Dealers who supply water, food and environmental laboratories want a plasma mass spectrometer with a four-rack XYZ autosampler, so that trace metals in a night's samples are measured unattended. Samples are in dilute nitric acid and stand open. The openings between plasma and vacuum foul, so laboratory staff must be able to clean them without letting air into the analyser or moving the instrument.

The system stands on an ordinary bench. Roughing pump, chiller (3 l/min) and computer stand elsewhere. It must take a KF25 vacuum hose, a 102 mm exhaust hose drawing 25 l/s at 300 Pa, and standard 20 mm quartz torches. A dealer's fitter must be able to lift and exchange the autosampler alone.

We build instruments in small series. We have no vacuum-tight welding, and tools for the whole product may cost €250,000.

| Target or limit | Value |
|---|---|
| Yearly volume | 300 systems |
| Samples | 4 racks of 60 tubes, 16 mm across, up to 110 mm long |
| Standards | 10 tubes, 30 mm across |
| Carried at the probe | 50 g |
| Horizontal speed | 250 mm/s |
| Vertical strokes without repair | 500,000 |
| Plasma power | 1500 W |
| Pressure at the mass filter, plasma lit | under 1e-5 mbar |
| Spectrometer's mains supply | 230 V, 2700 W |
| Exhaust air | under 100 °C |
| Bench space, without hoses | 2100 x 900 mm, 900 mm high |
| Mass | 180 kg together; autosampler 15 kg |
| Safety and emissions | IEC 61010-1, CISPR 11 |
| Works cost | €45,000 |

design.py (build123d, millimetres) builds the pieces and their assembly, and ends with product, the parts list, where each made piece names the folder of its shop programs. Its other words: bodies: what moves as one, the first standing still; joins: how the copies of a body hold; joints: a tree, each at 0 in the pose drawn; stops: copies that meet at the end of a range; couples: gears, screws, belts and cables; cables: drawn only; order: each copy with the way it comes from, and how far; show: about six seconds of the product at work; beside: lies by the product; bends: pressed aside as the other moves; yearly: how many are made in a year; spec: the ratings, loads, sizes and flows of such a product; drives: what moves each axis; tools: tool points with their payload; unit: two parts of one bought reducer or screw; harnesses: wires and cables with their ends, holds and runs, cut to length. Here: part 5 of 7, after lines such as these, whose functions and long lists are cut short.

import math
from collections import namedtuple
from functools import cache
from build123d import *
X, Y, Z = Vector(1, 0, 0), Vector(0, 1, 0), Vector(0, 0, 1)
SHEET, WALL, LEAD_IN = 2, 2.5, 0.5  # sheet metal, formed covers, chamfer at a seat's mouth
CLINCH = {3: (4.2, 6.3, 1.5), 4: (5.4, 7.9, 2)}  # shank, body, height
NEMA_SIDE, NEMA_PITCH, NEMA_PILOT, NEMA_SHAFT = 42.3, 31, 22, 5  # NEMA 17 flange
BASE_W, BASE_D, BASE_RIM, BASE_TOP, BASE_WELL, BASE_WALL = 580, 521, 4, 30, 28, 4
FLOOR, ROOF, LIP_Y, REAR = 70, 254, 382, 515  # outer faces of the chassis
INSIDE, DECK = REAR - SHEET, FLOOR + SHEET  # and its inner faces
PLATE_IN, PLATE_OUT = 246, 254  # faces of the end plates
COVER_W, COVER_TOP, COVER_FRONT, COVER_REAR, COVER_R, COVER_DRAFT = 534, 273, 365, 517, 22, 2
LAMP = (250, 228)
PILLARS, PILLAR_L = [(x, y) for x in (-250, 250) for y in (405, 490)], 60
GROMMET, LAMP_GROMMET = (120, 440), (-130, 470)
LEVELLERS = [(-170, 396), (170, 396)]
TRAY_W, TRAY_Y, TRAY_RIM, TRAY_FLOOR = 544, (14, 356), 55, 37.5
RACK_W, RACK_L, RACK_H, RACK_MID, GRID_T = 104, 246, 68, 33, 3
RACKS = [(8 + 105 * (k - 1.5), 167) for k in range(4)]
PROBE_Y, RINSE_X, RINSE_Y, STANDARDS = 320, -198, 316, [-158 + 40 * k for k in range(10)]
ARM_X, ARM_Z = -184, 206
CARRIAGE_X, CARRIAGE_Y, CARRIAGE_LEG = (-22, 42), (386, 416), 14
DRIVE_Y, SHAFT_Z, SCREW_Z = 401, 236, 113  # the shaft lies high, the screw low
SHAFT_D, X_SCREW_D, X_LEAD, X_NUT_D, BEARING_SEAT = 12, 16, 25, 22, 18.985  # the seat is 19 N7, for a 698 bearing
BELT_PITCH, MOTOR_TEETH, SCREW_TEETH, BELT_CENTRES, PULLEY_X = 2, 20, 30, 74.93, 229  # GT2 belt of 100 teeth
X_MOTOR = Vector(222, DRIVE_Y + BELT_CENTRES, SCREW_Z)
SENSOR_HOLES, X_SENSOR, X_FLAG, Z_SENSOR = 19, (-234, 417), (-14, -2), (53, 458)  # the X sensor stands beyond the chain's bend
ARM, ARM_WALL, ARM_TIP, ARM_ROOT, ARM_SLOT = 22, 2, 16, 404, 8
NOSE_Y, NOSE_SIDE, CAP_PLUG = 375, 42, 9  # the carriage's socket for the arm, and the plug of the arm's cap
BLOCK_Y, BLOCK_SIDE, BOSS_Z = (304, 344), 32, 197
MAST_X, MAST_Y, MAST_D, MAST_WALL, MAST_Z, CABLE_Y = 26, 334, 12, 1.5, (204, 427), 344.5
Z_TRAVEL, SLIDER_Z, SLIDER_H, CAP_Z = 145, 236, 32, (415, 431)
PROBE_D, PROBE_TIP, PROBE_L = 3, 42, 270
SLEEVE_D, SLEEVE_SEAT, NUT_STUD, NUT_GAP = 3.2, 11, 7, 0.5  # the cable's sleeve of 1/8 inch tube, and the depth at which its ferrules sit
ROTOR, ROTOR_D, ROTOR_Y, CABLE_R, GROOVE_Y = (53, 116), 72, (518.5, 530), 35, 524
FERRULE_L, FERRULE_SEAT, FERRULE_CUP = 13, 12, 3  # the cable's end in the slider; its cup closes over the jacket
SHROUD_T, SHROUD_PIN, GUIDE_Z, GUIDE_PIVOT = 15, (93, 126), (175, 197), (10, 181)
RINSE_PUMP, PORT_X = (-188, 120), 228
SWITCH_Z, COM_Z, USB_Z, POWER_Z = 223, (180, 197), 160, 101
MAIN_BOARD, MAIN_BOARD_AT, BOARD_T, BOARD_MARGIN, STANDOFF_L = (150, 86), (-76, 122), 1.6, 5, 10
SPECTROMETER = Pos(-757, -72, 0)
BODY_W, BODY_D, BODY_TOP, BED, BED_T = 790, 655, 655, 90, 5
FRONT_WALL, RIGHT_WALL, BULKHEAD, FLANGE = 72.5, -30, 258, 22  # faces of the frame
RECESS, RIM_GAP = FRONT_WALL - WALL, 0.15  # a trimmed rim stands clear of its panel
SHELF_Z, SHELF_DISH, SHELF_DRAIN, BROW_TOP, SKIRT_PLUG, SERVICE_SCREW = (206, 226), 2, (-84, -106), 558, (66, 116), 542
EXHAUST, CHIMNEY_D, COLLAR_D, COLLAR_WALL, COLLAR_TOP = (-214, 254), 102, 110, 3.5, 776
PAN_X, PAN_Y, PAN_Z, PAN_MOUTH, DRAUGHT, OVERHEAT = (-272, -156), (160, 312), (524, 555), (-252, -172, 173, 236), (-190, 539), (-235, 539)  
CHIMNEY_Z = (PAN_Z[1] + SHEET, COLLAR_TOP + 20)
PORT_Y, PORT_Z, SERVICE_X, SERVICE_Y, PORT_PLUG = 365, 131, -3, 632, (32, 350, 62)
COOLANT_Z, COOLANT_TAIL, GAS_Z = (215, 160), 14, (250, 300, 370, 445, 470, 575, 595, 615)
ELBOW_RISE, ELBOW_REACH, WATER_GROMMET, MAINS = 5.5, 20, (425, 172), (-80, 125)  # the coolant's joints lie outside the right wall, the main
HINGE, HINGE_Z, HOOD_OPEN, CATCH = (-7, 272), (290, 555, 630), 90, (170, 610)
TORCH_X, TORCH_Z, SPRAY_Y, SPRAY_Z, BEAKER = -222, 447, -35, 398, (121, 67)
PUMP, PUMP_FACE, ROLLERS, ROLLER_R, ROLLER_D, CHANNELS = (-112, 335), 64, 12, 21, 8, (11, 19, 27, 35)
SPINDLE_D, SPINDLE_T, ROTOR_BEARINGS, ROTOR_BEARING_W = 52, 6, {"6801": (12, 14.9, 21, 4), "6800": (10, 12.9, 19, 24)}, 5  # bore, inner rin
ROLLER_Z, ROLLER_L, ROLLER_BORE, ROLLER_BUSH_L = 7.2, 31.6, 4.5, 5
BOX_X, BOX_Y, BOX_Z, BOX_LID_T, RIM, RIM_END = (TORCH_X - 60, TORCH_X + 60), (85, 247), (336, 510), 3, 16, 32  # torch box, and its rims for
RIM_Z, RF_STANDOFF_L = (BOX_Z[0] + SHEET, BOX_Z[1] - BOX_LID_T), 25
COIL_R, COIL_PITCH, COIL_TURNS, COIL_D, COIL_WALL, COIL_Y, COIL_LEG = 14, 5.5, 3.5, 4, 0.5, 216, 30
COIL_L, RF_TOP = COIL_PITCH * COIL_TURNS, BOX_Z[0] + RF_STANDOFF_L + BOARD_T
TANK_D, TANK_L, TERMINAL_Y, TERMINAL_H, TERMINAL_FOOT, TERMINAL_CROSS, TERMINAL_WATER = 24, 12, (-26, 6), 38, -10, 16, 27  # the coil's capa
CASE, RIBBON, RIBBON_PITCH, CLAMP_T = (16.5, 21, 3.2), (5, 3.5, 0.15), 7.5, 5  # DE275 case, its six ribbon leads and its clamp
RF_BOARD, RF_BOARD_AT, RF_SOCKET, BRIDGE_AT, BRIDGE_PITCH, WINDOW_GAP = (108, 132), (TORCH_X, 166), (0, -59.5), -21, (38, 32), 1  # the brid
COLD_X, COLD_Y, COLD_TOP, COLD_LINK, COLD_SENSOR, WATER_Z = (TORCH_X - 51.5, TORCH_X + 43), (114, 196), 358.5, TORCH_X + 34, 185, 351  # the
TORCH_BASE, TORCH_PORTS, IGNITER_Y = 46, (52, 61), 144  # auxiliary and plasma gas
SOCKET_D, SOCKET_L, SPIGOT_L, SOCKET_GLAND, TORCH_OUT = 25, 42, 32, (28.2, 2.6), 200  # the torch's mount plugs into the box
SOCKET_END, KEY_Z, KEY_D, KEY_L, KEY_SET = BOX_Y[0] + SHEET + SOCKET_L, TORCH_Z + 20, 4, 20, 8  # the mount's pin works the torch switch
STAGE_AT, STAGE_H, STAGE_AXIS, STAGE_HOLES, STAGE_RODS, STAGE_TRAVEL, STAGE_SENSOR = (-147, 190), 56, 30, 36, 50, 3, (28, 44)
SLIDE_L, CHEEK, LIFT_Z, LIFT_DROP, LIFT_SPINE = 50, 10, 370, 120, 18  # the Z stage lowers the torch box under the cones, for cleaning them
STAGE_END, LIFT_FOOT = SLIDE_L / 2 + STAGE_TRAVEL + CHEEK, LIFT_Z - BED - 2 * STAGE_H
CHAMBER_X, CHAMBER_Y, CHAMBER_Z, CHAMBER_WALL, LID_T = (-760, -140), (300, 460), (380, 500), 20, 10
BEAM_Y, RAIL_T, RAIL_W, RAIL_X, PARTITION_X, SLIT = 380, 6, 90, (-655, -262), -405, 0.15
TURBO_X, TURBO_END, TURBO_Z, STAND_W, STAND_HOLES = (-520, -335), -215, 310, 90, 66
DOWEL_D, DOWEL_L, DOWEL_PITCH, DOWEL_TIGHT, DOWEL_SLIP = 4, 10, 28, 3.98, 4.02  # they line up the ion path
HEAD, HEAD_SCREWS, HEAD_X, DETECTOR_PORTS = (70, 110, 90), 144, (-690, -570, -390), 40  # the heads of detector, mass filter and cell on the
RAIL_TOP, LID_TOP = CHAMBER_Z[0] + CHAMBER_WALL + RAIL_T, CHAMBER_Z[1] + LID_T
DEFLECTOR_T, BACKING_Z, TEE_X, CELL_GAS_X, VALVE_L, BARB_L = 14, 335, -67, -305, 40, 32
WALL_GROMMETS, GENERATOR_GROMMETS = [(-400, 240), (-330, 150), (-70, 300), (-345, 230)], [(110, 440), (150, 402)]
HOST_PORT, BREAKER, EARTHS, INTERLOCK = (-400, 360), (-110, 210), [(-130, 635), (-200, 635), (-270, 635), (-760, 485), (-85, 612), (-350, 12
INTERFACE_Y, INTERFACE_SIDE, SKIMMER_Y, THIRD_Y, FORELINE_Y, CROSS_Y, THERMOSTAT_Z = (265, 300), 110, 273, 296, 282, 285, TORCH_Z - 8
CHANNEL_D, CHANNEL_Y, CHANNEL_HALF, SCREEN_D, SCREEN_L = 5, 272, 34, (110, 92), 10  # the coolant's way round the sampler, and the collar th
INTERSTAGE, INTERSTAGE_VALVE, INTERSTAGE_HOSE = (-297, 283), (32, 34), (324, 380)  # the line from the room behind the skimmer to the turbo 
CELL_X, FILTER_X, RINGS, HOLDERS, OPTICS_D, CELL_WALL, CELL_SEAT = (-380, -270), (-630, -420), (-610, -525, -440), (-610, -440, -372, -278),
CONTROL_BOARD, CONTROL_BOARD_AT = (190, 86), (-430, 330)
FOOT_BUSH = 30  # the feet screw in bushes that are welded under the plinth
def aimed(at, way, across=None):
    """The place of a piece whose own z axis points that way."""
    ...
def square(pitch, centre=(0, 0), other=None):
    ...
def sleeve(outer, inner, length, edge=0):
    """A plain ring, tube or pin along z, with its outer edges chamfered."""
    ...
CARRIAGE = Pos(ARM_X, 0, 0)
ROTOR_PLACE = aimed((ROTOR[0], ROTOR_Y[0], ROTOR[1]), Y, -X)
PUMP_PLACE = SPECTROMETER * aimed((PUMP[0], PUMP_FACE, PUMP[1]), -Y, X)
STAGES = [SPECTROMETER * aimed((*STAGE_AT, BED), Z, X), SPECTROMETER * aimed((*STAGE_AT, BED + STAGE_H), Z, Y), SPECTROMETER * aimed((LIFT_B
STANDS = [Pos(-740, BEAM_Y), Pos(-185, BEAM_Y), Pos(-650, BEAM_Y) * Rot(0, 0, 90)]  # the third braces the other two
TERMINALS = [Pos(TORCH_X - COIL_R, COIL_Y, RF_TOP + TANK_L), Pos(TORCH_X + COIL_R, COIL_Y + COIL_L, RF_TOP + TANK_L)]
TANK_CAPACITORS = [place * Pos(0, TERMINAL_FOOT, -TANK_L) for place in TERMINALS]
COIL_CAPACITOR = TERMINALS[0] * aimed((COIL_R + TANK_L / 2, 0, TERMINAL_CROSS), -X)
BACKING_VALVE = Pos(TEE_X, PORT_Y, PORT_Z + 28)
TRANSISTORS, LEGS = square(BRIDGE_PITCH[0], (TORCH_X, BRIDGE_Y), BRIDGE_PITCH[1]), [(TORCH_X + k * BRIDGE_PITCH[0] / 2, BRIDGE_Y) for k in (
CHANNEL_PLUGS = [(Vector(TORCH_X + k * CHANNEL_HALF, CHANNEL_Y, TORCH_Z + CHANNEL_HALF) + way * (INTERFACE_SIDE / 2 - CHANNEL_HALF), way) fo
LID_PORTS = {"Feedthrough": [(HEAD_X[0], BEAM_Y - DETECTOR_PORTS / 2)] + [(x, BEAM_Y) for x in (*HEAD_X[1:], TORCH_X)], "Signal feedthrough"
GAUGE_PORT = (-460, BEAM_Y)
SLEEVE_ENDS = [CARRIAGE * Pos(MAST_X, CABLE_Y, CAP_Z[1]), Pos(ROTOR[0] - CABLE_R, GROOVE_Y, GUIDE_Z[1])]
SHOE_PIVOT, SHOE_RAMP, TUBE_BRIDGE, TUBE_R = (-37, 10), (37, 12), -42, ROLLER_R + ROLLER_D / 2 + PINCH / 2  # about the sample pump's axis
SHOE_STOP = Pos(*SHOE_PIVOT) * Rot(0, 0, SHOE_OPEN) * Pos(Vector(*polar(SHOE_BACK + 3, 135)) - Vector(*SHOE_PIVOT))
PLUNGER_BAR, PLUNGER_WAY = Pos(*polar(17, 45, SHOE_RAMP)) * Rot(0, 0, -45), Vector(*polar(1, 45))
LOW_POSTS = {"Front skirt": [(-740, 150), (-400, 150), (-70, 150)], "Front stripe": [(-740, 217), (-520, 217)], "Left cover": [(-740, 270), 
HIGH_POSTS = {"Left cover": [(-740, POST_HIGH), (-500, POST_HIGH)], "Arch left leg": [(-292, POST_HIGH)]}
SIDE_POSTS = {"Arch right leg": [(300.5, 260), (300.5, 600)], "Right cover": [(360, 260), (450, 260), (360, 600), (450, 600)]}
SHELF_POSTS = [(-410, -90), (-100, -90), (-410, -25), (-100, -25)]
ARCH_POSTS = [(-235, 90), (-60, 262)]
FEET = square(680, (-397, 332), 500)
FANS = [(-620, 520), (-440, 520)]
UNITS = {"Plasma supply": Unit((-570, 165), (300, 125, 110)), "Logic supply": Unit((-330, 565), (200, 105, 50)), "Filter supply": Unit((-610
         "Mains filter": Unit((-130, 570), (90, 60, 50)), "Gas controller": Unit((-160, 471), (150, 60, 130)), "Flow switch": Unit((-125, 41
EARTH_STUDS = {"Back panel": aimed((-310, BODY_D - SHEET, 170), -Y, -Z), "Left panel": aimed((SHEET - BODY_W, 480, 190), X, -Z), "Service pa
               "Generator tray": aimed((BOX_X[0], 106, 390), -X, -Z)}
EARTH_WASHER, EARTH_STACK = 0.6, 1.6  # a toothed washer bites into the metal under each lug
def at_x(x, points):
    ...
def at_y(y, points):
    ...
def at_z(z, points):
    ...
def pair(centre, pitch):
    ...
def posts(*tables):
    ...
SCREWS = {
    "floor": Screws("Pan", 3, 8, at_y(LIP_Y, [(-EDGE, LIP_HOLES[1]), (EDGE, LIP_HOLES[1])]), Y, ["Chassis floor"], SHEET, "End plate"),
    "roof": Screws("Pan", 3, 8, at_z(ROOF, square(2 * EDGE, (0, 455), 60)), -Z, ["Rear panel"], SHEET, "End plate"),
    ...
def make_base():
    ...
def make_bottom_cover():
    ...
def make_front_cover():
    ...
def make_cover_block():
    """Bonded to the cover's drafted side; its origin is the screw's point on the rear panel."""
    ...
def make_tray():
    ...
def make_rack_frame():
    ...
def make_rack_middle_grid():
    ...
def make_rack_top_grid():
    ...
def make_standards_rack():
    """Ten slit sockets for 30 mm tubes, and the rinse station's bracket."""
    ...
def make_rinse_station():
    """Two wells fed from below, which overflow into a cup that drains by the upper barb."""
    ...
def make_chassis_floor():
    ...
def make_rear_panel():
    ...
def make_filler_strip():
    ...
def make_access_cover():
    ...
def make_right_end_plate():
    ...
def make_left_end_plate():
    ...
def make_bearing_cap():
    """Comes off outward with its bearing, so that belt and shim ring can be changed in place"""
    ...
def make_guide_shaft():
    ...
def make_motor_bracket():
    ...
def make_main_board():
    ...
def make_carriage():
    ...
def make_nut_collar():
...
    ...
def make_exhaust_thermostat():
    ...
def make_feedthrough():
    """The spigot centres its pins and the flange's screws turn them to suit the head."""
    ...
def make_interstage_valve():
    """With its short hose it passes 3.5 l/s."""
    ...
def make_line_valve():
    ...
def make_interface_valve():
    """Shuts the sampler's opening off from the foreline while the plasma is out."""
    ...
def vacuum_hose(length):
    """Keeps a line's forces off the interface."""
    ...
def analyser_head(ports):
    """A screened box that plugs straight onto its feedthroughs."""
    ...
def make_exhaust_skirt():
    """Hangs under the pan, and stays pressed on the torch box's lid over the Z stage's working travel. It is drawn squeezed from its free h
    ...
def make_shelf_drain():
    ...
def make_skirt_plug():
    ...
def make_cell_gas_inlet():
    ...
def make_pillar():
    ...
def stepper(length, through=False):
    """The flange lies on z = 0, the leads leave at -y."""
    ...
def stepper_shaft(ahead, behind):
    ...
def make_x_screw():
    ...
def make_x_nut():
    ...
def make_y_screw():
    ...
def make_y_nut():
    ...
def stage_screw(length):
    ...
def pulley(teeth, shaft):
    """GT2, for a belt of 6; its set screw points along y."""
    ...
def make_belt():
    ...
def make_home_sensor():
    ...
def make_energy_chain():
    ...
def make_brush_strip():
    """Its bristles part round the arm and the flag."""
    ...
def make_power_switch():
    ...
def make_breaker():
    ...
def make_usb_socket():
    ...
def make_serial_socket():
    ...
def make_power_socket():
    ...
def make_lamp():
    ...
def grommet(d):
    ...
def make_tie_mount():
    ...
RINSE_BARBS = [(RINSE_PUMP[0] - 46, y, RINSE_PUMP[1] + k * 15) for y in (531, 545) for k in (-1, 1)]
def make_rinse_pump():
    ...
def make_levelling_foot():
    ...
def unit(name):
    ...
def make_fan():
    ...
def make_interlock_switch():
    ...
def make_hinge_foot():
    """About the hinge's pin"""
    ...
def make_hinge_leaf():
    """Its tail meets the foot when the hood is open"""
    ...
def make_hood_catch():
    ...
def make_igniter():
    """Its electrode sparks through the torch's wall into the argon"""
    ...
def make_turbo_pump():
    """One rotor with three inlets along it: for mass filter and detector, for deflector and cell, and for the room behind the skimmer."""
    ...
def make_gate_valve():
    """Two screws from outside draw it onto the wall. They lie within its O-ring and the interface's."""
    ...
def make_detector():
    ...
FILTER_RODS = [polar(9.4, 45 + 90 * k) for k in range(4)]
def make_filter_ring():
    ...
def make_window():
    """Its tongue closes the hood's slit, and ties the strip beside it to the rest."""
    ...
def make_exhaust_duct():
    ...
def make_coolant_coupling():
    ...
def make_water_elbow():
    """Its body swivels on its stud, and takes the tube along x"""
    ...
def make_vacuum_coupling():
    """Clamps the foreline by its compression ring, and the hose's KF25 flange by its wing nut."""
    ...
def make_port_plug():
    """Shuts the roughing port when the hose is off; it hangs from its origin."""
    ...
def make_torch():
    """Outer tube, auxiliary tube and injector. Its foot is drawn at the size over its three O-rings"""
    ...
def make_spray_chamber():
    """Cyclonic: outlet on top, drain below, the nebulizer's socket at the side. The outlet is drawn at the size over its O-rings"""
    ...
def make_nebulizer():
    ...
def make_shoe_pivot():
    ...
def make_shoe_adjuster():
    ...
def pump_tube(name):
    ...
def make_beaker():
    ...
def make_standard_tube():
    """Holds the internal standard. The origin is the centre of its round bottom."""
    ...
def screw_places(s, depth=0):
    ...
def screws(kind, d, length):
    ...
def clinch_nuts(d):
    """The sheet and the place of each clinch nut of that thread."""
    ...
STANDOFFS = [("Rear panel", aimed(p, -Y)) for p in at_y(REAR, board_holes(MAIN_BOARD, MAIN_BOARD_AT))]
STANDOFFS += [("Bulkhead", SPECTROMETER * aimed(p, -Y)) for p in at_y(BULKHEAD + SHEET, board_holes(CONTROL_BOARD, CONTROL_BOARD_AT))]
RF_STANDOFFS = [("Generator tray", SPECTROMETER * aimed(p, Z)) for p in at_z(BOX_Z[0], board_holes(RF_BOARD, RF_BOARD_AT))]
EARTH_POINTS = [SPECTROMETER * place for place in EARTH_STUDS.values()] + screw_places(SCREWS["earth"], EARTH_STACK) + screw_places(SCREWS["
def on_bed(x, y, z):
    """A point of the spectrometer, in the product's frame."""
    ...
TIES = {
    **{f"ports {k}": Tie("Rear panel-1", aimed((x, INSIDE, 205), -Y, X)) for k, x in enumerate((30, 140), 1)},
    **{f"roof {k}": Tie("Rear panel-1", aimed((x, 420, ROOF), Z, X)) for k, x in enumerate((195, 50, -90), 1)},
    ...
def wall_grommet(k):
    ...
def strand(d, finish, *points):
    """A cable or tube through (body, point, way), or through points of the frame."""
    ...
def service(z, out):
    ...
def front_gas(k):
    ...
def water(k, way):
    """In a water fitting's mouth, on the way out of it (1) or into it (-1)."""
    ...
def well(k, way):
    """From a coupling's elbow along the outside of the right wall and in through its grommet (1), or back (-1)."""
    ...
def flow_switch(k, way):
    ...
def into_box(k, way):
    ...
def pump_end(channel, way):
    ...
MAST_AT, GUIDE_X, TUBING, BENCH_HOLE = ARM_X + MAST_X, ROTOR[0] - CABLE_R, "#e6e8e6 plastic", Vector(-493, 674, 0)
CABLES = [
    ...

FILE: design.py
    strand(1.6, TUBING, pump_end(3, -1), on_bed(-150, -5, 250), on_bed(-75, -30, 340), ("torch", on_bed(TORCH_X + 114, SPRAY_Y, SPRAY_Z), -X)),
    strand(1.6, TUBING, ("frame", on_bed(BEAKER[0] - 32, BEAKER[1], 99), (-0.47, 0, 0.88)), on_bed(40, 20, 100), on_bed(10, -60, 150), on_bed(-35, -30, 235), pump_end(2, 1)),  # internal standard
    strand(1.6, TUBING, pump_end(2, -1), on_bed(-150, -2, 248)),  # it joins the sample in a tee
    strand(5, "black rubber", ("frame", (PORT_X, REAR + 4, POWER_Z), Y), (262, 548, 85), (300, 540, 20), (340, 560, 3)),  # to the desk supply
    strand(5, "black rubber", ("frame", (PORT_X, REAR + 4, USB_Z), Y), (262, 556, 140), (305, 565, 60), (345, 590, 3)),  # to the computer
    strand(2.5, TUBING, ("torch", on_bed(TORCH_X, SPRAY_Y, SPRAY_Z - 40), -Z), on_bed(-190, -10, 250), on_bed(-110, 20, 238), pump_end(1, 1)),  # the spray chamber's drain
    strand(2.5, TUBING, pump_end(1, -1), on_bed(-190, -40, 232), on_bed(-230, -142, 222), on_bed(-240, -130, 90), on_bed(-220, -120, 2)),
    strand(4, TUBING, front_gas(1), on_bed(-105, 0, 468), ("torch", on_bed(TORCH_X + 76, SPRAY_Y, SPRAY_Z + 29), -Z)),  # argon to the nebulizer
    *[strand(4, TUBING, front_gas(2 * k), on_bed(-152, 30 - 5 * k, 450 + 12 * k), on_bed(-170, 34 - 5 * k, 415), on_bed(-195, 45 + 5 * k, 385 - 6 * k), ("torch", on_bed(TORCH_X, y, TORCH_Z - 49), Z))
      for k, y in enumerate(TORCH_PORTS)],  # and to the torch
    strand(1.2, "stainless steel", on_bed(PORT_PLUG[0], PORT_Y - 17, PORT_Z), on_bed(*PORT_PLUG)),  # lanyard
    strand(36, "#f0f0ee plastic", ("frame", on_bed(65, PORT_Y, PORT_Z), X), (-552, 310, 132), ("frame", (-425, 350, 135), (0.92, 0.4, 0))),  # to the roughing pump
    strand(36, "#9a9c9a plastic", ("frame", (-425, 350, 135), (0.92, 0.4, 0)), (-325, 420, 134), (-320, 560, 110), ("frame", BENCH_HOLE + (70, 20, 20), (-0.5, 0.5, -0.7))),
    strand(20, "#b4b6b0 plastic", service(COOLANT_Z[0], 82), (-580, 570, 184), (-489, 600, 91), BENCH_HOLE + (15, 0, 12)),  # to the chiller
    strand(20, "#b4b6b0 plastic", service(COOLANT_Z[1], 82), (-585, 560, 138), (-520, 590, 80), BENCH_HOLE + (-10, -15, 12)),
    strand(6, "#3a62c8 plastic", *well(0, 1), on_bed(-100, 400, 225), on_bed(-165, 300, 275), water(1, -1)),  # to the interface
    strand(6, "#3a62c8 plastic", water(0, 1), on_bed(-265, 285, 280), on_bed(-315, 295, 235), ("frame", wall_grommet(3) + (5, 0, -7), -Y), on_bed(-350, 205, 255), on_bed(-360, 160, 370), into_box(1, 1),
           water(4, -1)),  # on to the load coil
    strand(6, "#3a62c8 plastic", water(5, 1), ("torch Z slide", on_bed(-225, 142, 402)), into_box(-1, -1), ("torch Z slide", on_bed(-325, 136, 380)), water(2, -1)),  # to the cold plate
    strand(6, "#c8403a plastic", water(3, 1), on_bed(-345, 170, 325), on_bed(-365, 205, 245), ("frame", wall_grommet(3) + (-5, 0, -7), Y), on_bed(-310, 400, 190), on_bed(-225, 430, 175), on_bed(-175, 430, 172),
           flow_switch(0, -1)),  # through the flow switch
    strand(6, "#c8403a plastic", flow_switch(1, 1), on_bed(-85, 422, 165), *well(1, -1)),  # and back
    strand(6, "white plastic", service(GAS_Z[7], 22), (-659, 570, 576), (-609, 575, 441), (-636, 570, 308), service(GAS_Z[0], 22)[:2] + (-X,)),  # gas lines
    strand(4, "white plastic", service(GAS_Z[6], 22), (-655, 560, 548), (-648, 560, 490), service(GAS_Z[4], 22)[:2] + (-X,)),
    strand(4, "white plastic", service(GAS_Z[5], 22), (-672, 550, 540), (-668, 550, 480), service(GAS_Z[3], 22)[:2] + (-X,)),
    strand(5, "#4a4a48 plastic", service(GAS_Z[2], 22), (-620, 590, 366), (-488, 600, 303), (-430, 615, 181), BENCH_HOLE + (30, 10, 4)),
    strand(6, "#9a9c9a plastic", service(GAS_Z[1], 22), (-660, 610, 260), (-570, 660, 120), BENCH_HOLE + (-20, 15, 4)),
    *[strand(6.4, TUBING, ("frame", barb, -X), (barb[0] - 22, barb[1] + 4 * k, 90), (x, 535, 60), (x, 480, 59), (x, 372, 59), (-232 - 8 * k, 345, 63), ("frame", (RINSE_X - 18, RINSE_Y + 6.5 - 13 * k, TRAY_FLOOR + WALL + 24), X))
      for k, (barb, x) in enumerate(((RINSE_BARBS[0], -215), (RINSE_BARBS[2], -224)))],  # rinse feed, through the tunnel
    strand(6.4, TUBING, ("frame", RINSE_BARBS[1], -X), (-310, 470, 50), (-340, 330, 5), (-440, 300, 5), (-528, 290, 5), (-539, 161, 5), (-460, 5, 5), (-385, -49, 5)),  # rinse supply
    strand(6.4, TUBING, ("frame", RINSE_BARBS[3], -X), (-330, 490, 50), (-390, 340, 12), (-470, 230, 12), (-475, 127, 12), (-400, 85, 12), (-345, 95, 5)),
    strand(8, TUBING, ("frame", (RINSE_X - 22, RINSE_Y + 17, TRAY_FLOOR + WALL + 104.5), -X), (-305, 305, 90), (-389, 225, 20), (-470, 39, 14), (-516, -116, 5), (-483, -222, 5)),  # rinse drain
]


# ---------------------------------------------------------------- assembly

if __name__ == "__main__":
    rack_frame, middle_grid, top_grid, cover_block, pillar, sensor = make_rack_frame(), make_rack_middle_grid(), make_rack_top_grid(), make_cover_block(), make_pillar(), make_home_sensor()
    motor, motor_shaft, sleeve_nut, serial_socket, tie_mount = stepper(48), stepper_shaft(23, 30), make_sleeve_nut(), make_serial_socket(), make_tie_mount()
    low_post, high_post, side_post, shelf_post, arch_post = make_low_post(), make_high_post(), make_side_post(), make_shelf_post(), make_arch_post()
    stage_base, stage_slide, stage_rod, stage_motor = make_stage_base(), make_stage_slide(), make_stage_rod(), stepper(34, through=True)
    stand, holder, cell_end, ring, roller, shoe = make_chamber_stand(), make_optics_holder(), make_cell_end(), make_filter_ring(), make_pump_roller(), make_pump_shoe()
    fan, gas_fitting, coolant_coupling, nut_m3, nut_m4, lock_nut = make_fan(), fitting(10, 9, 13, 22, 11, 4), make_coolant_coupling(), clinch_nut(3), clinch_nut(4), nut(4, 7, 5)
    x_motor, z_motor, y_motor = aimed(X_MOTOR, X, -Y), aimed((ROTOR[0], INSIDE, ROTOR[1]), Y, -X), CARRIAGE * aimed((0, CARRIAGE_Y[1], ARM_Z), -Y, X)
    earth_washer, dowel, hose_barb, stage_nut = sleeve(8, 4.3, EARTH_WASHER), sleeve(DOWEL_D, 0, DOWEL_L, 0.4), fitting(16, 10, 19, BARB_L, 12, 8), sleeve(12, 8.1, 20, LEAD_IN)
    feedthrough, transistor, roller_bush, partition = make_feedthrough(), make_transistor(), sleeve(ROLLER_BORE + 0.04, 3.06, ROLLER_BUSH_L, 0.3), aimed(on_bed(PARTITION_X, BEAM_Y, TORCH_Z), X, Y)
    rear_bearing, front_bearing = ([PUMP_PLACE * Pos(0, 0, z) * race for race in (sleeve(outside, inner + 0.5, ROTOR_BEARING_W, 0.3), sleeve(inner, d, ROTOR_BEARING_W))] for d, inner, outside, z in ROTOR_BEARINGS.values())
    stage_drive, pump_motor = aimed((-STAGE_END, 0, STAGE_AXIS), X, Z), PUMP_PLACE * Pos(0, 0, PUMP_FACE - RECESS - SPINDLE_T)
    assembly = Compound(children=[
        make_base(),  # Base-1
        make_bottom_cover(),  # Bottom cover-1
        *[Pos(*p, FLOOR - BASE_WALL) * pillar for p in PILLARS],  # Pillar
        *[Pos(x, 60, 0) * sleeve(25, 0, BASE_WELL - BASE_WALL, 1) for x in (-235, 235)],  # Front foot
        *[Pos(x, 490, 0) * sleeve(20, 0, 4, 1) for x in (-225, 225)],  # Rear foot
        make_tray(),  # Tray-1
        aimed((-228, 285, TRAY_FLOOR), Z, Y) * tie_mount,  # Tube mount-1
        *[Pos(*p, TRAY_FLOOR) * rack_frame for p in RACKS],  # Rack frame
        *[Pos(*p, TRAY_FLOOR + RACK_MID) * middle_grid for p in RACKS],  # Rack middle grid
        *[Pos(*p, TRAY_FLOOR + RACK_H - GRID_T) * top_grid for p in RACKS],  # Rack top grid
        Pos(0, PROBE_Y, TRAY_FLOOR) * make_standards_rack(),  # Standards rack-1
        Pos(RINSE_X, RINSE_Y, TRAY_FLOOR + WALL) * make_rinse_station(),  # Rinse station-1
        make_front_cover(),  # Front cover-1
        *[Pos(x, INSIDE, z) * Rot(0, 180 * (x < 0), 0) * cover_block for x, _, z in SCREWS["front cover"].seats],  # Cover block
        make_brush_strip(),  # Brush strip-1

        aimed((LAMP[0], COVER_FRONT - 0.5, LAMP[1]), -Y) * make_lamp(),  # Lamp-1
        make_chassis_floor(),  # Chassis floor-1
        make_rear_panel(),  # Rear panel-1
        make_filler_strip(),  # Filler strip-1
        make_access_cover(),  # Access cover-1
        make_left_end_plate(),  # Left end plate-1
        make_right_end_plate(),  # Right end plate-1
        *[Pos(*p, FLOOR + 10) * screw("Thumb", 4, 10) for p in LEVELLERS],  # Levelling thumbscrew
        *[place * grommet(20) for place in (Pos(*GROMMET, FLOOR), Pos(*LAMP_GROMMET, ROOF - SHEET), *[aimed(on_bed(BOX_X[0], *p), X) for p in GENERATOR_GROMMETS], aimed(on_bed(RIGHT_WALL, *WATER_GROMMET), -X))],  # Cable gasket
        *[SPECTROMETER * aimed(p, Y) * grommet(40) for p in at_y(BULKHEAD, WALL_GROMMETS)],  # Wall grommet
        aimed((MAIN_BOARD_AT[0], REAR - STANDOFF_L, MAIN_BOARD_AT[1]), -Y, X) * make_main_board(),  # Main board-1
        aimed((PORT_X, REAR, SWITCH_Z), Y, -X) * make_power_switch(),  # Power switch-1
        *[aimed((PORT_X, REAR, z), Y, -X) * serial_socket for z in COM_Z],  # Serial socket
        *[aimed(p, Y, -X) * make_usb_socket() for p in ((PORT_X, REAR, USB_Z), on_bed(HOST_PORT[0], BODY_D, HOST_PORT[1]))],  # USB socket
        aimed((PORT_X, REAR, POWER_Z), Y) * make_power_socket(),  # Power socket-1
        aimed((PORT_X, INSIDE, POWER_Z), -Y) * nut(16, 19, 3),  # Socket nut-1
        make_rinse_pump(),  # Rinse pump-1
        aimed((RINSE_PUMP[0], REAR + 9.1, RINSE_PUMP[1]), Y) * sleeve(12, 4, 30.5, 1),  # Rinse pump rotor-1
        aimed((-PLATE_IN - 2, DRIVE_Y, SHAFT_Z), X) * make_guide_shaft(),  # Guide shaft-1
        aimed((0, DRIVE_Y, SCREW_Z), X) * make_x_screw(),  # X screw-1
        *[aimed((k * PLATE_IN, DRIVE_Y, SCREW_Z), X * k, Y) * make_bearing_cap() for k in (-1, 1)],  # Bearing cap
        *[aimed((k * PLATE_IN, DRIVE_Y, SCREW_Z), X * k) * sleeve(19, 12, 6, 0.3) for k in (-1, 1)],  # Bearing outer ring
        *[aimed((k * PLATE_IN, DRIVE_Y, SCREW_Z), X * k) * sleeve(11.5, 8, 6) for k in (-1, 1)],  # Bearing inner ring
        aimed((PULLEY_X, DRIVE_Y, SCREW_Z), X, Y) * pulley(SCREW_TEETH, 8),  # Screw pulley-1
        aimed((PLATE_IN - 1, DRIVE_Y, SCREW_Z), X) * sleeve(11, 8.05, 1),  # Shim ring-1
        x_motor * Pos(0, 0, PULLEY_X - X_MOTOR.X) * pulley(MOTOR_TEETH, NEMA_SHAFT),  # Motor pulley-1
        aimed((PULLEY_X + 11.5, DRIVE_Y, SCREW_Z), X, Y) * make_belt(),  # Belt-1
        make_motor_bracket(),  # Motor bracket-1
        x_motor * motor,  # X motor-1
        x_motor * motor_shaft,  # X motor shaft-1
        *[aimed((*p, DECK), Z, Y) * sensor for p in (X_SENSOR, Z_SENSOR)],  # Home sensor
        make_energy_chain(),  # Energy chain-1
        CARRIAGE * make_carriage(),  # Carriage-1
        *[CARRIAGE * aimed((x - 15, DRIVE_Y, SHAFT_Z), X) * sleeve(21, SHAFT_D + 0.04, 30, LEAD_IN) for x, _, _ in SCREWS["bushes"].seats],  # Ball bush
        CARRIAGE * make_x_nut(),  # X nut-1
        CARRIAGE * make_nut_collar(),  # Nut collar-1
        CARRIAGE * make_chain_bracket(),  # Chain bracket-1
        CARRIAGE * make_chain_end(),  # Chain end-1
        CARRIAGE * aimed((MAST_X, CARRIAGE_Y[0], BOSS_Z - 1), -Y, Z) * sensor,  # Home sensor-3
        y_motor * stepper(34),  # Y motor-1
        y_motor * motor_shaft,  # Y motor shaft-1
        y_motor * Pos(0, 0, 11) * make_coupling(),  # Coupling-1
        CARRIAGE * make_y_screw(),  # Y screw-1
        CARRIAGE * make_y_nut(),  # Y nut-1
        CARRIAGE * make_arm(),  # Arm-1
        CARRIAGE * aimed((0, ARM_TIP + CAP_PLUG, ARM_Z), Y) * sleeve(11, 5.3, 0.5),  # Wave washer-1
        CARRIAGE * aimed((0, ARM_TIP + CAP_PLUG + 0.5, ARM_Z), Y) * sleeve(11, 5.2, 1),  # Thrust washer-1
        CARRIAGE * make_arm_cap(),  # Arm cap-1
        CARRIAGE * make_y_block(),  # Y block-1
        *[place * make_thumb_bush() for place in screw_places(SCREWS["Y block"])],  # Thumb bush
        CARRIAGE * make_probe_guide(),  # Probe guide-1
        CARRIAGE * Pos(MAST_X, MAST_Y, MAST_Z[0]) * make_mast(),  # Mast-1
        CARRIAGE * make_z_slider(),  # Z slider-1
        CARRIAGE * Pos(MAST_X, CABLE_Y, SLIDER_Z + SLIDER_H - FERRULE_SEAT) * make_cable_ferrule(),  # Cable ferrule-1
        CARRIAGE * Pos(MAST_X, PROBE_Y, PROBE_TIP) * sleeve(PROBE_D, 0.8, PROBE_L),  # Probe-1
        CARRIAGE * make_mast_cap(),  # Mast cap-1
        *[place * Pos(0, 0, -SLEEVE_SEAT) * sleeve(4.9, SLEEVE_D, SLEEVE_SEAT + NUT_GAP - NUT_STUD) for place in SLEEVE_ENDS],  # Sleeve ferrule
        *[place * Pos(0, 0, NUT_GAP) * sleeve_nut for place in SLEEVE_ENDS],  # Sleeve nut
        make_guide_block(),  # Guide block-1
        aimed((GUIDE_PIVOT[0], REAR, GUIDE_PIVOT[1]), Y) * sleeve(7, 4.2, SHROUD_T),  # Guide spacer-1
        aimed((GUIDE_PIVOT[0], REAR + SHROUD_T, GUIDE_PIVOT[1]), Y) * sleeve(9, 4.3, 0.8),  # Guide washer-1
        make_rotor_shroud(),  # Rotor shroud-1
        aimed((SHROUD_PIN[0], REAR + SHROUD_T - 9, SHROUD_PIN[1]), Y) * sleeve(3, 0, 10, 0.3),  # Shroud pin-1
        ROTOR_PLACE * make_z_rotor(),  # Z rotor-1
        z_motor * Rot(0, 0, 180) * motor,  # Z motor-1
        z_motor * stepper_shaft(16, 58),  # Z motor shaft-1
        aimed((*Z_SENSOR, ROTOR[1]), Y, -X) * make_z_flag(),  # Z flag-1
        SPECTROMETER * make_plinth(),  # Plinth-1
        SPECTROMETER * make_bed_plate(),  # Bed plate-1
        *[SPECTROMETER * Pos(*p) * make_levelling_foot() for p in FEET],  # Levelling foot
        *[Pos(on_bed(*p, BED - BED_T - 3 - FOOT_BUSH)) * sleeve(20, 10, FOOT_BUSH) for p in FEET],  # Foot bush
        SPECTROMETER * make_front_wall(),  # Front wall-1
        SPECTROMETER * make_bulkhead(),  # Bulkhead-1
        SPECTROMETER * make_right_wall(),  # Right wall-1
        SPECTROMETER * make_left_panel(),  # Left panel-1
        SPECTROMETER * make_back_panel(),  # Back panel-1
        SPECTROMETER * make_top_panel(),  # Top panel-1
        SPECTROMETER * make_right_skirt(),  # Right skirt-1
        aimed(on_bed(0, *SKIRT_PLUG), X) * make_skirt_plug(),  # Skirt plug-1
        SPECTROMETER * make_service_panel(),  # Service panel-1
        aimed(on_bed(RIGHT_WALL, SERVICE_Y, SERVICE_SCREW), X) * nut(4, 7, SERVICE_X - SHEET - RIGHT_WALL),  # Panel standoff-1
        SPECTROMETER * make_left_cover(),  # Left cover-1
        SPECTROMETER * make_right_cover(),  # Right cover-1
        SPECTROMETER * make_arch_left_leg(),  # Arch left leg-1
        SPECTROMETER * make_arch_right_leg(),  # Arch right leg-1
        SPECTROMETER * make_arch_top(),  # Arch top-1
        SPECTROMETER * make_tower_roof(),  # Tower roof-1
        SPECTROMETER * make_hood(),  # Hood-1
        SPECTROMETER * make_window(),  # Window-1
        *[Pos(on_bed(*HINGE, z)) * make_hinge_foot() for z in HINGE_Z],  # Hinge foot
        *[Pos(on_bed(*HINGE, z)) * make_hinge_leaf() for z in HINGE_Z],  # Hinge leaf
        SPECTROMETER * make_hood_catch(),  # Hood catch-1
        SPECTROMETER * make_hood_liner(),  # Hood liner-1
        SPECTROMETER * make_inlet_fascia(),  # Inlet fascia-1
        SPECTROMETER * make_front_skirt(),  # Front skirt-1
        SPECTROMETER * make_front_stripe(),  # Front stripe-1
        SPECTROMETER * make_side_stripe(),  # Side stripe-1
        SPECTROMETER * make_shelf(),  # Shelf-1
        Pos(on_bed(*SHELF_DRAIN, SHELF_Z[1] - SHELF_DISH - WALL)) * make_shelf_drain(),  # Shelf drain-1
        SPECTROMETER * make_shelf_bracket(),  # Shelf bracket-1
        *[SPECTROMETER * aimed(p, -Y, X) * low_post for p in at_y(FRONT_WALL, posts(LOW_POSTS))],  # Low post
        *[SPECTROMETER * aimed(p, -Y, X) * high_post for p in at_y(FRONT_WALL, posts(HIGH_POSTS))],  # High post
        *[SPECTROMETER * aimed(p, X) * side_post for p in at_x(RIGHT_WALL, posts(SIDE_POSTS))],  # Side post
        *[SPECTROMETER * Pos(*p, SHELF_Z[0]) * shelf_post for p in SHELF_POSTS],  # Shelf post
        *[SPECTROMETER * Pos(*p, BODY_TOP) * arch_post for p in ARCH_POSTS],  # Arch post
        SPECTROMETER * Pos(*EXHAUST, CHIMNEY_Z[0]) * make_chimney(),  # Chimney-1
        SPECTROMETER * make_exhaust_lid(),  # Exhaust lid-1
        SPECTROMETER * make_exhaust_pan(),  # Exhaust pan-1
        SPECTROMETER * make_exhaust_skirt(),  # Exhaust skirt-1
        aimed(on_bed(DRAUGHT[0], PAN_Y[0], DRAUGHT[1]), -Y) * fitting(10, 9, 14, 30, 28, 0),  # Draught switch-1
        aimed(on_bed(OVERHEAT[0], PAN_Y[0], OVERHEAT[1]), -Y) * make_exhaust_thermostat(),  # Exhaust thermostat-1
        *[aimed(on_bed(*p), Y) * nut(10, 16, 5) for p in at_y(PAN_Y[0] + SHEET, (DRAUGHT, OVERHEAT))],  # Draught nut
        SPECTROMETER * Pos(*EXHAUST, BODY_TOP) * make_exhaust_collar(),  # Exhaust collar-1
        SPECTROMETER * Pos(*EXHAUST, COLLAR_TOP) * make_exhaust_duct(),  # Exhaust duct-1
        *[SPECTROMETER * place * gas_fitting for place in GAS_FITTINGS],  # Gas fitting
        *[SPECTROMETER * place * Pos(0, 0, -SHEET - 5) * nut(10, 16, 5) for place in GAS_FITTINGS],  # Gas nut
        *[SPECTROMETER * place * fitting(10, 6, 13, 22, 11, 4) for place in WATER_FITTINGS],  # Water fitting
        aimed(on_bed(SERVICE_X, SERVICE_Y, COOLANT_Z[0]), X) * coolant_coupling,  # Coolant inlet-1
        aimed(on_bed(SERVICE_X, SERVICE_Y, COOLANT_Z[1]), X) * coolant_coupling,  # Coolant outlet-1
        *[aimed(on_bed(SERVICE_X - SHEET, SERVICE_Y, z), -X, Z) * nut(16, 24, 8) for z in COOLANT_Z],  # Coolant nut
        *[aimed(on_bed(SERVICE_X - COOLANT_TAIL, SERVICE_Y, z), -X, -Y) * make_water_elbow() for z in COOLANT_Z],  # Water elbow
        aimed(on_bed(MAINS[0], BODY_D, MAINS[1]), Y) * fitting(20, 8, 24, 24, 22, 10.2),  # Mains gland-1
        aimed(on_bed(MAINS[0], BODY_D - SHEET, MAINS[1]), -Y, Z) * nut(20, 24, 4),  # Gland nut-1
        aimed(on_bed(BREAKER[0], BODY_D, BREAKER[1]), Y, -X) * make_breaker(),  # Breaker-1
        Pos(on_bed(*UNITS["Plasma supply"].centre, BED)) * unit("Plasma supply"),  # Plasma supply-1
        Pos(on_bed(*UNITS["Logic supply"].centre, BED)) * unit("Logic supply"),  # Logic supply-1
        Pos(on_bed(*UNITS["Filter supply"].centre, BED)) * unit("Filter supply"),  # Filter supply-1
        Pos(on_bed(*UNITS["Mains filter"].centre, BED)) * unit("Mains filter"),  # Mains filter-1
        Pos(on_bed(*UNITS["Gas controller"].centre, BED)) * unit("Gas controller"),  # Gas controller-1
        Pos(on_bed(*UNITS["Flow switch"].centre, BED)) * unit("Flow switch"),  # Flow switch-1
        *[SPECTROMETER * aimed(p, -Y, X) * fan for p in at_y(BODY_D - SHEET, FANS)],  # Fan
        *[place * Rot(180, 0, 0) * lock_nut for place in screw_places(SCREWS["fans"], SHEET + 25)],  # Fan nut
        *[SPECTROMETER * place * Pos(0, 0, -SHEET) * sleeve(4, 0, 12) for place in EARTH_STUDS.values()],  # Earth stud
        *[place * earth_washer for place in EARTH_POINTS],  # Earth washer
        *[SPECTROMETER * place * Pos(0, 0, EARTH_STACK) * lock_nut for place in EARTH_STUDS.values()],  # Earth nut
        SPECTROMETER * make_interlock_switch(),  # Interlock switch-1
        aimed(on_bed(CONTROL_BOARD_AT[0], BULKHEAD + SHEET - STANDOFF_L, CONTROL_BOARD_AT[1]), -Y, X) * make_control_board(),  # Control board-1
        *[SPECTROMETER * place * Pos(0, 0, BED) * stand for place in STANDS],  # Chamber stand
        SPECTROMETER * make_vacuum_chamber(),  # Vacuum chamber-1
        SPECTROMETER * make_lid_seal(),  # Lid seal-1
        SPECTROMETER * make_chamber_lid(),  # Chamber lid-1
        *[Pos(on_bed(*p, LID_TOP)) * feedthrough for p in LID_PORTS["Feedthrough"]],  # Feedthrough
        Pos(on_bed(*LID_PORTS["Signal feedthrough"][0], LID_TOP)) * feedthrough,  # Signal feedthrough-1
        *[Pos(on_bed(*p, LID_TOP + 1)) * o_ring(18, 2.5) for p in posts(LID_PORTS)],  # Feedthrough seal
        Pos(on_bed(HEAD_X[0], BEAM_Y, LID_TOP)) * analyser_head(pair((0, 0), DETECTOR_PORTS)),  # Detector head-1
        *[Pos(on_bed(x, BEAM_Y, LID_TOP)) * analyser_head([(0, 0)]) for x in HEAD_X[1:]],  # RF head
        Pos(on_bed(*GAUGE_PORT, LID_TOP)) * fitting(16, 10, 24, 80, 45, 0),  # Vacuum gauge-1
        Pos(on_bed(CELL_GAS_X, BEAM_Y, LID_TOP)) * make_cell_gas_inlet(),  # Cell gas inlet-1
        *[Pos(on_bed(x, BEAM_Y, CHAMBER_Z[0] - 1.35)) * o_ring(106, 3.5) for x in TURBO_X],  # Turbo seal
        SPECTROMETER * make_turbo_pump(),  # Turbo pump-1
        SPECTROMETER * make_gate_valve(),  # Gate valve-1
        *[aimed(on_bed(TORCH_X, y, TORCH_Z), Y) * o_ring(50, 2.5) for y in (INTERFACE_Y[1] - 1, CHAMBER_Y[0] + CHAMBER_WALL + 1)],  # Interface seal
        SPECTROMETER * make_interface_housing(),  # Interface housing-1
        aimed(on_bed(TORCH_X, THIRD_Y, TORCH_Z), -Y, X) * make_third_cone(),  # Third cone-1
        aimed(on_bed(TORCH_X, SKIMMER_Y, TORCH_Z), -Y, X) * make_skimmer_cone(),  # Skimmer cone-1
        aimed(on_bed(TORCH_X, INTERFACE_Y[0] + 1, TORCH_Z), Y) * o_ring(60, 2.5),  # Sampler seal-1
        aimed(on_bed(TORCH_X, INTERFACE_Y[0], TORCH_Z), -Y, X) * make_sampler_cone(),  # Sampler cone-1
        aimed(on_bed(TORCH_X, INTERFACE_Y[0], TORCH_Z), -Y, X) * make_screen_collar(),  # Screen collar-1
        aimed(on_bed(TORCH_X, INTERFACE_Y[0] - SCREEN_L, TORCH_Z), -Y, X) * make_contact_ring(),  # Contact ring-1
        aimed(on_bed(TORCH_X + INTERFACE_SIDE / 2, FORELINE_Y, THERMOSTAT_Z), X) * fitting(4, 6, 17, 14, 16, 0),  # Thermostat-1
        Pos(on_bed(TORCH_X, FORELINE_Y, TORCH_Z - INTERFACE_SIDE / 2 - 1)) * o_ring(18, 2.5),  # Valve seal-1
        SPECTROMETER * make_interface_valve(),  # Interface valve-1
        Pos(on_bed(*FORELINE[0]) - Z * 22) * vacuum_hose(96),  # Foreline hose-1
        SPECTROMETER * make_foreline(),  # Foreline-1
        SPECTROMETER * make_foreline_block(),  # Foreline block-1
        SPECTROMETER * BACKING_VALVE * make_line_valve(),  # Line valve-1
        SPECTROMETER * BACKING_VALVE * Pos(0, 0, VALVE_L) * hose_barb,  # Backing barb-1
        aimed(on_bed(TORCH_X - INTERFACE_SIDE / 2 - 1, INTERSTAGE[1], TORCH_Z), X) * o_ring(22, 2.5),  # Interstage seal-1
        SPECTROMETER * make_interstage_valve(),  # Interstage valve-1
        Pos(on_bed(*INTERSTAGE, INTERSTAGE_HOSE[0])) * vacuum_hose(INTERSTAGE_HOSE[1] - INTERSTAGE_HOSE[0]),  # Interstage hose-1
        aimed(on_bed(25, PORT_Y, PORT_Z), X, Y) * make_vacuum_coupling(),  # Vacuum coupling-1
        Pos(on_bed(*PORT_PLUG)) * make_port_plug(),  # Port plug-1
        SPECTROMETER * make_optics_rail(),  # Optics rail-1
        *[Pos(on_bed(*p) - Z * DOWEL_L / 2) * dowel for p in at_z(RAIL_TOP - RAIL_T, RAIL_DOWELS) + at_z(RAIL_TOP, OPTICS_DOWELS)],  # Dowel
        *[aimed(on_bed(x, BEAM_Y, TORCH_Z), X, Y) * holder for x in HOLDERS],  # Optics holder
        partition * make_partition(),  # Partition-1
        partition * make_transfer_bush(),  # Transfer bush-1
        partition * make_transfer_lens(),  # Transfer lens-1
        SPECTROMETER * make_deflector_base(),  # Deflector base-1
        *[Pos(on_bed(*p, RAIL_TOP + DEFLECTOR_T)) * make_deflector_rod() for p in square(28, (TORCH_X, BEAM_Y))],  # Deflector rod
        aimed(on_bed(CELL_X[0], BEAM_Y, TORCH_Z), X, Y) * make_cell_tube(),  # Cell tube-1
        *[aimed(on_bed(x, BEAM_Y, TORCH_Z), way, Y) * cell_end for x, way in zip(CELL_X, (X, -X))],  # Cell end
        *[aimed(on_bed(x, BEAM_Y, TORCH_Z), way, Y) * make_cell_lens() for x, way in zip(CELL_X, (X, -X))],  # Cell lens
        *[aimed(on_bed(CELL_X[0] + 8, *p), X) * make_cell_rod() for p in square(14, (BEAM_Y, TORCH_Z))],  # Cell rod
        *[aimed(on_bed(x - 6, BEAM_Y, TORCH_Z), X, Y) * ring for x in RINGS],  # Filter ring
        *[aimed(on_bed(FILTER_X[0], BEAM_Y + y, TORCH_Z + z), X) * make_filter_rod() for y, z in FILTER_RODS],  # Filter rod
        SPECTROMETER * make_detector(),  # Detector-1
        *[stage * stage_base for stage in STAGES[:2]],  # Stage base
        STAGES[2] * make_lift_column(),  # Lift column-1
        *[stage * stage_slide for stage in STAGES],  # Stage slide
        *[stage * aimed((-STAGE_END, k * STAGE_RODS / 2, STAGE_AXIS), X) * stage_rod for stage in STAGES[:2] for k in (-1, 1)],  # Stage rod
        *[STAGES[2] * aimed((-STAGE_END, k * STAGE_RODS / 2, STAGE_AXIS), X) * make_lift_rod() for k in (-1, 1)],  # Lift rod
        *[stage * aimed((-22.5, k * STAGE_RODS / 2, STAGE_AXIS), X) * sleeve(15, 8.04, 45, LEAD_IN) for stage in STAGES for k in (-1, 1)],  # Stage bush
        *[stage * stage_drive * stage_motor for stage in STAGES[:2]],  # Stage motor
        *[stage * stage_drive * stage_screw(50) for stage in STAGES[:2]],  # Stage screw
        *[stage * aimed((-23, 0, STAGE_AXIS), X) * stage_nut for stage in STAGES[:2]],  # Stage nut
        STAGES[2] * stage_drive * stage_motor,  # Lift motor-1
        STAGES[2] * stage_drive * stage_screw(160),  # Lift screw-1
        STAGES[2] * aimed((-23, 0, STAGE_AXIS), X) * stage_nut,  # Lift nut-1
        *[stage * aimed((-STAGE_END, *STAGE_SENSOR), -X) * fitting(5, CHEEK - 0.3, 7, 16, 5, 0) for stage in STAGES],  # Stage sensor
        SPECTROMETER * make_torch_box(),  # Torch box-1
        SPECTROMETER * make_torch_socket(),  # Torch socket-1
        aimed(on_bed(TORCH_X, SOCKET_END, TORCH_Z), Y, X) * make_torch_guide(),  # Torch guide-1
        aimed(on_bed(TORCH_X, SOCKET_END, KEY_Z), Y, X) * make_torch_switch(),  # Torch switch-1
        SPECTROMETER * make_box_lid(),  # Box lid-1
        aimed(on_bed(TORCH_X, BOX_Y[0] + SHEET + SOCKET_GLAND[1] / 2, TORCH_Z), Y) * o_ring(24.5, 2),  # Socket seal-1

        SPECTROMETER * make_generator_tray(),  # Generator tray-1
        SPECTROMETER * make_cold_plate(),  # Cold plate-1
        *[aimed(on_bed(*p), way) * fitting(8, 5, 11, 6.5, 9, 0) for p, way in [((COLD_LINK, COLD_Y[0], WATER_Z), -Y), *CHANNEL_PLUGS]],  # Water plug
        aimed(on_bed(COLD_X[0], COLD_SENSOR, WATER_Z), -X, Y) * fitting(4, 6, 12, 14, 11, 0),  # Plate thermostat-1
        *[Pos(on_bed(*p, RF_TOP - BOARD_T)) * transistor for p in TRANSISTORS],  # Transistor
        *[Pos(on_bed(*p, RF_TOP - BOARD_T + CASE[2])) * make_transistor_clamp() for p in LEGS],  # Transistor clamp
        SPECTROMETER * make_igniter(),  # Igniter-1
        Pos(on_bed(*RF_BOARD_AT, RF_TOP - BOARD_T)) * make_rf_board(),  # RF board-1
        *[SPECTROMETER * place * make_tank_capacitor() for place in TANK_CAPACITORS],  # Tank capacitor
        SPECTROMETER * COIL_CAPACITOR * make_tank_capacitor(),  # Coil capacitor-1
        *[SPECTROMETER * place * make_coil_terminal() for place in TERMINALS],  # Coil terminal
        *[SPECTROMETER * place * Pos(0, 0, TERMINAL_H) * make_coil_fitting() for place in TERMINALS],  # Coil fitting
        Pos(on_bed(TORCH_X, COIL_Y, TORCH_Z)) * make_load_coil(),  # Load coil-1
        SPECTROMETER * make_torch_mount(),  # Torch mount-1
        aimed(on_bed(TORCH_X, BOX_Y[0] - KEY_SET, KEY_Z), Y) * sleeve(KEY_D, 0, KEY_L, 0.4),  # Torch key-1
        *[aimed(on_bed(TORCH_X, y, TORCH_Z - 36), -Z, X) * fitting(5, 8, 7, 13, 3, 2) for y in TORCH_PORTS],  # Torch barb
        aimed(on_bed(TORCH_X, TORCH_BASE, TORCH_Z), Y, X) * make_torch(),  # Torch-1
        aimed(on_bed(TORCH_X, 22, TORCH_Z), Y) * o_ring(13.5, 1.5),  # Holder seal-1
        aimed(on_bed(TORCH_X, 44, TORCH_Z), -Y, X) * make_injector_holder(),  # Injector holder-1
        SPECTROMETER * make_spray_arm(),  # Spray arm-1
        Pos(on_bed(TORCH_X, SPRAY_Y, SPRAY_Z)) * make_spray_chamber(),  # Spray chamber-1
        aimed(on_bed(TORCH_X + 52, SPRAY_Y, SPRAY_Z), X, Y) * make_nebulizer(),  # Nebulizer-1
        PUMP_PLACE * make_pump_plate(),  # Pump plate-1
        pump_motor * motor,  # Pump motor-1
        pump_motor * stepper_shaft(50, 30),  # Pump motor shaft-1
        PUMP_PLACE * make_pump_spindle(),  # Pump spindle-1
        rear_bearing[0],  # Rear bearing outer ring-1
        rear_bearing[1],  # Rear bearing inner ring-1
        front_bearing[0],  # Front bearing outer ring-1
        front_bearing[1],  # Front bearing inner ring-1
        PUMP_PLACE * make_pump_rotor(),  # Pump rotor-1
        *[PUMP_PLACE * Pos(*p, ROLLER_Z) * roller for p in roller_points()],  # Pump roller
        *[PUMP_PLACE * Pos(*p, ROLLER_Z + z) * roller_bush for p in roller_points() for z in (0, ROLLER_L - ROLLER_BUSH_L)],  # Roller bush
        *[PUMP_PLACE * Pos(*p, 4) * sleeve(3, 0, 40, 0.3) for p in roller_points()],  # Roller pin
        *[PUMP_PLACE * Pos(0, 0, z) * shoe for z in CHANNELS],  # Pump shoe
        PUMP_PLACE * Pos(*SHOE_PIVOT) * make_shoe_pivot(),  # Shoe pivot-1
        PUMP_PLACE * Pos(*SHOE_PIVOT) * sleeve(10, 5.2, 7),  # Shoe spacer-1
        PUMP_PLACE * SHOE_STOP * Pos(0, 0, PUMP_FACE - RECESS) * sleeve(6, 0, 45, 0.6),  # Shoe stop-1
        PUMP_PLACE * PLUNGER_BAR * make_plunger_bar(),  # Plunger bar-1
        *[PUMP_PLACE * aimed((*SHOE_RAMP, z), PLUNGER_WAY) * make_shoe_adjuster() for z in CHANNELS],  # Shoe adjuster
        PUMP_PLACE * make_tube_bridge(),  # Tube bridge-1
        *[PUMP_PLACE * Pos(0, 0, z) * pump_tube("Pump tube") for z in CHANNELS[::3]],  # Pump tube
        PUMP_PLACE * Pos(0, 0, CHANNELS[1]) * pump_tube("Drain pump tube"),  # Drain pump tube-1
        PUMP_PLACE * Pos(0, 0, CHANNELS[2]) * pump_tube("Standard pump tube"),  # Standard pump tube-1
        Pos(on_bed(*BEAKER, 0)) * make_beaker(),  # Beaker-1
        Pos(on_bed(*BEAKER, 0)) * Pos(15.5, 0, 10) * Rot(0, -28, 0) * make_standard_tube(),  # Standard tube-1
        *[tie.place * tie_mount for tie in TIES.values()],  # Tie mount
        *[place * nut_m3 for _, place in clinch_nuts(3)],  # Clinch nut M3
        *[place * nut_m4 for _, place in clinch_nuts(4)],  # Clinch nut M4
        *[place * sleeve(CLINCH[3][0], 3, STANDOFF_L) for _, place in STANDOFFS],  # Standoff
        *[place * sleeve(CLINCH[3][0], 3, RF_STANDOFF_L) for _, place in RF_STANDOFFS],  # Long standoff
        *screws("Button", 3, 6),  # Button screw M3x6
        *screws("Button", 3, 8),  # Button screw M3x8
        *screws("Button", 4, 20),  # Button screw M4x20
        *screws("Button", 5, 16),  # Button screw M5x16
        *screws("Cap", 3, 6),  # Cap screw M3x6
        *screws("Cap", 3, 8),  # Cap screw M3x8
        *screws("Cap", 3, 10),  # Cap screw M3x10
        *screws("Cap", 3, 12),  # Cap screw M3x12
        *screws("Cap", 3, 30),  # Cap screw M3x30
        *screws("Cap", 3, 40),  # Cap screw M3x40
        *screws("Cap", 4, 8),  # Cap screw M4x8
        *screws("Cap", 4, 10),  # Cap screw M4x10
        *screws("Cap", 4, 12),  # Cap screw M4x12
        *screws("Cap", 4, 14),  # Cap screw M4x14
        *screws("Cap", 4, 20),  # Cap screw M4x20
        *screws("Cap", 5, 8),  # Cap screw M5x8
        *screws("Cap", 5, 10),  # Cap screw M5x10
        *screws("Cap", 5, 12),  # Cap screw M5x12
        *screws("Cap", 5, 20),  # Cap screw M5x20
        *screws("Cap", 5, 45),  # Cap screw M5x45
        *screws("Cap", 8, 20),  # Cap screw M8x20
        *screws("Flush", 3, 8),  # Flush screw M3x8
        *screws("Gib", 4, 5),  # Gib screw M4x5
        *screws("Jack", 3, 6),  # Jack screw M3x6
        *screws("PEEK", 3, 8),  # PEEK screw M3x8
        *screws("Pan", 3, 6),  # Pan screw M3x6
        *screws("Pan", 3, 8),  # Pan screw M3x8
        *screws("Pan", 3, 16),  # Pan screw M3x16
        *screws("Pan", 4, 6),  # Pan screw M4x6
        *screws("Pan", 4, 8),  # Pan screw M4x8
        *screws("Pan", 4, 10),  # Pan screw M4x10
        *screws("Pan", 4, 12),  # Pan screw M4x12
        *screws("Pan", 4, 16),  # Pan screw M4x16
        *screws("Pan", 4, 20),  # Pan screw M4x20
        *screws("Pan", 4, 35),  # Pan screw M4x35
        *screws("Set", 3, 4),  # Set screw M3x4
        *screws("Set", 3, 6),  # Set screw M3x6
        *screws("Set", 3, 10),  # Set screw M3x10
        *screws("Set", 4, 4),  # Set screw M4x4
        *screws("Set", 4, 8),  # Set screw M4x8
        *screws("Set", 5, 10),  # Set screw M5x10
        *screws("Sprung", 3, 10),  # Sprung screw M3x10
        *screws("Sprung", 3, 16),  # Sprung screw M3x16
        *screws("Sprung", 4, 12),  # Sprung screw M4x12
        *screws("Sprung", 4, 14),  # Sprung screw M4x14
        *screws("Sunk", 3, 8),  # Sunk screw M3x8
        *screws("Tapping", 2.9, 9.5),  # Tapping screw 2.9x9.5
        *screws("Thumb", 3, 6),  # Thumb screw M3x6
        *screws("Thumb", 3, 10),  # Thumb screw M3x10
    ])


# ---------------------------------------------------------------- product

MILLED, BENT, STEEL, STAINLESS, ACETAL, SHAFTING = "aluminium 6061-T6", "aluminium 5052-H32", "steel DC01", "stainless steel 316", "acetal (POM)", "hardened shaft steel"
WHITE, BLACK, GREEN, PEEK = "#f2f2f2 plastic", "#1c1c1e plastic", "#8cc455 plastic", "#d9cdb4 plastic"
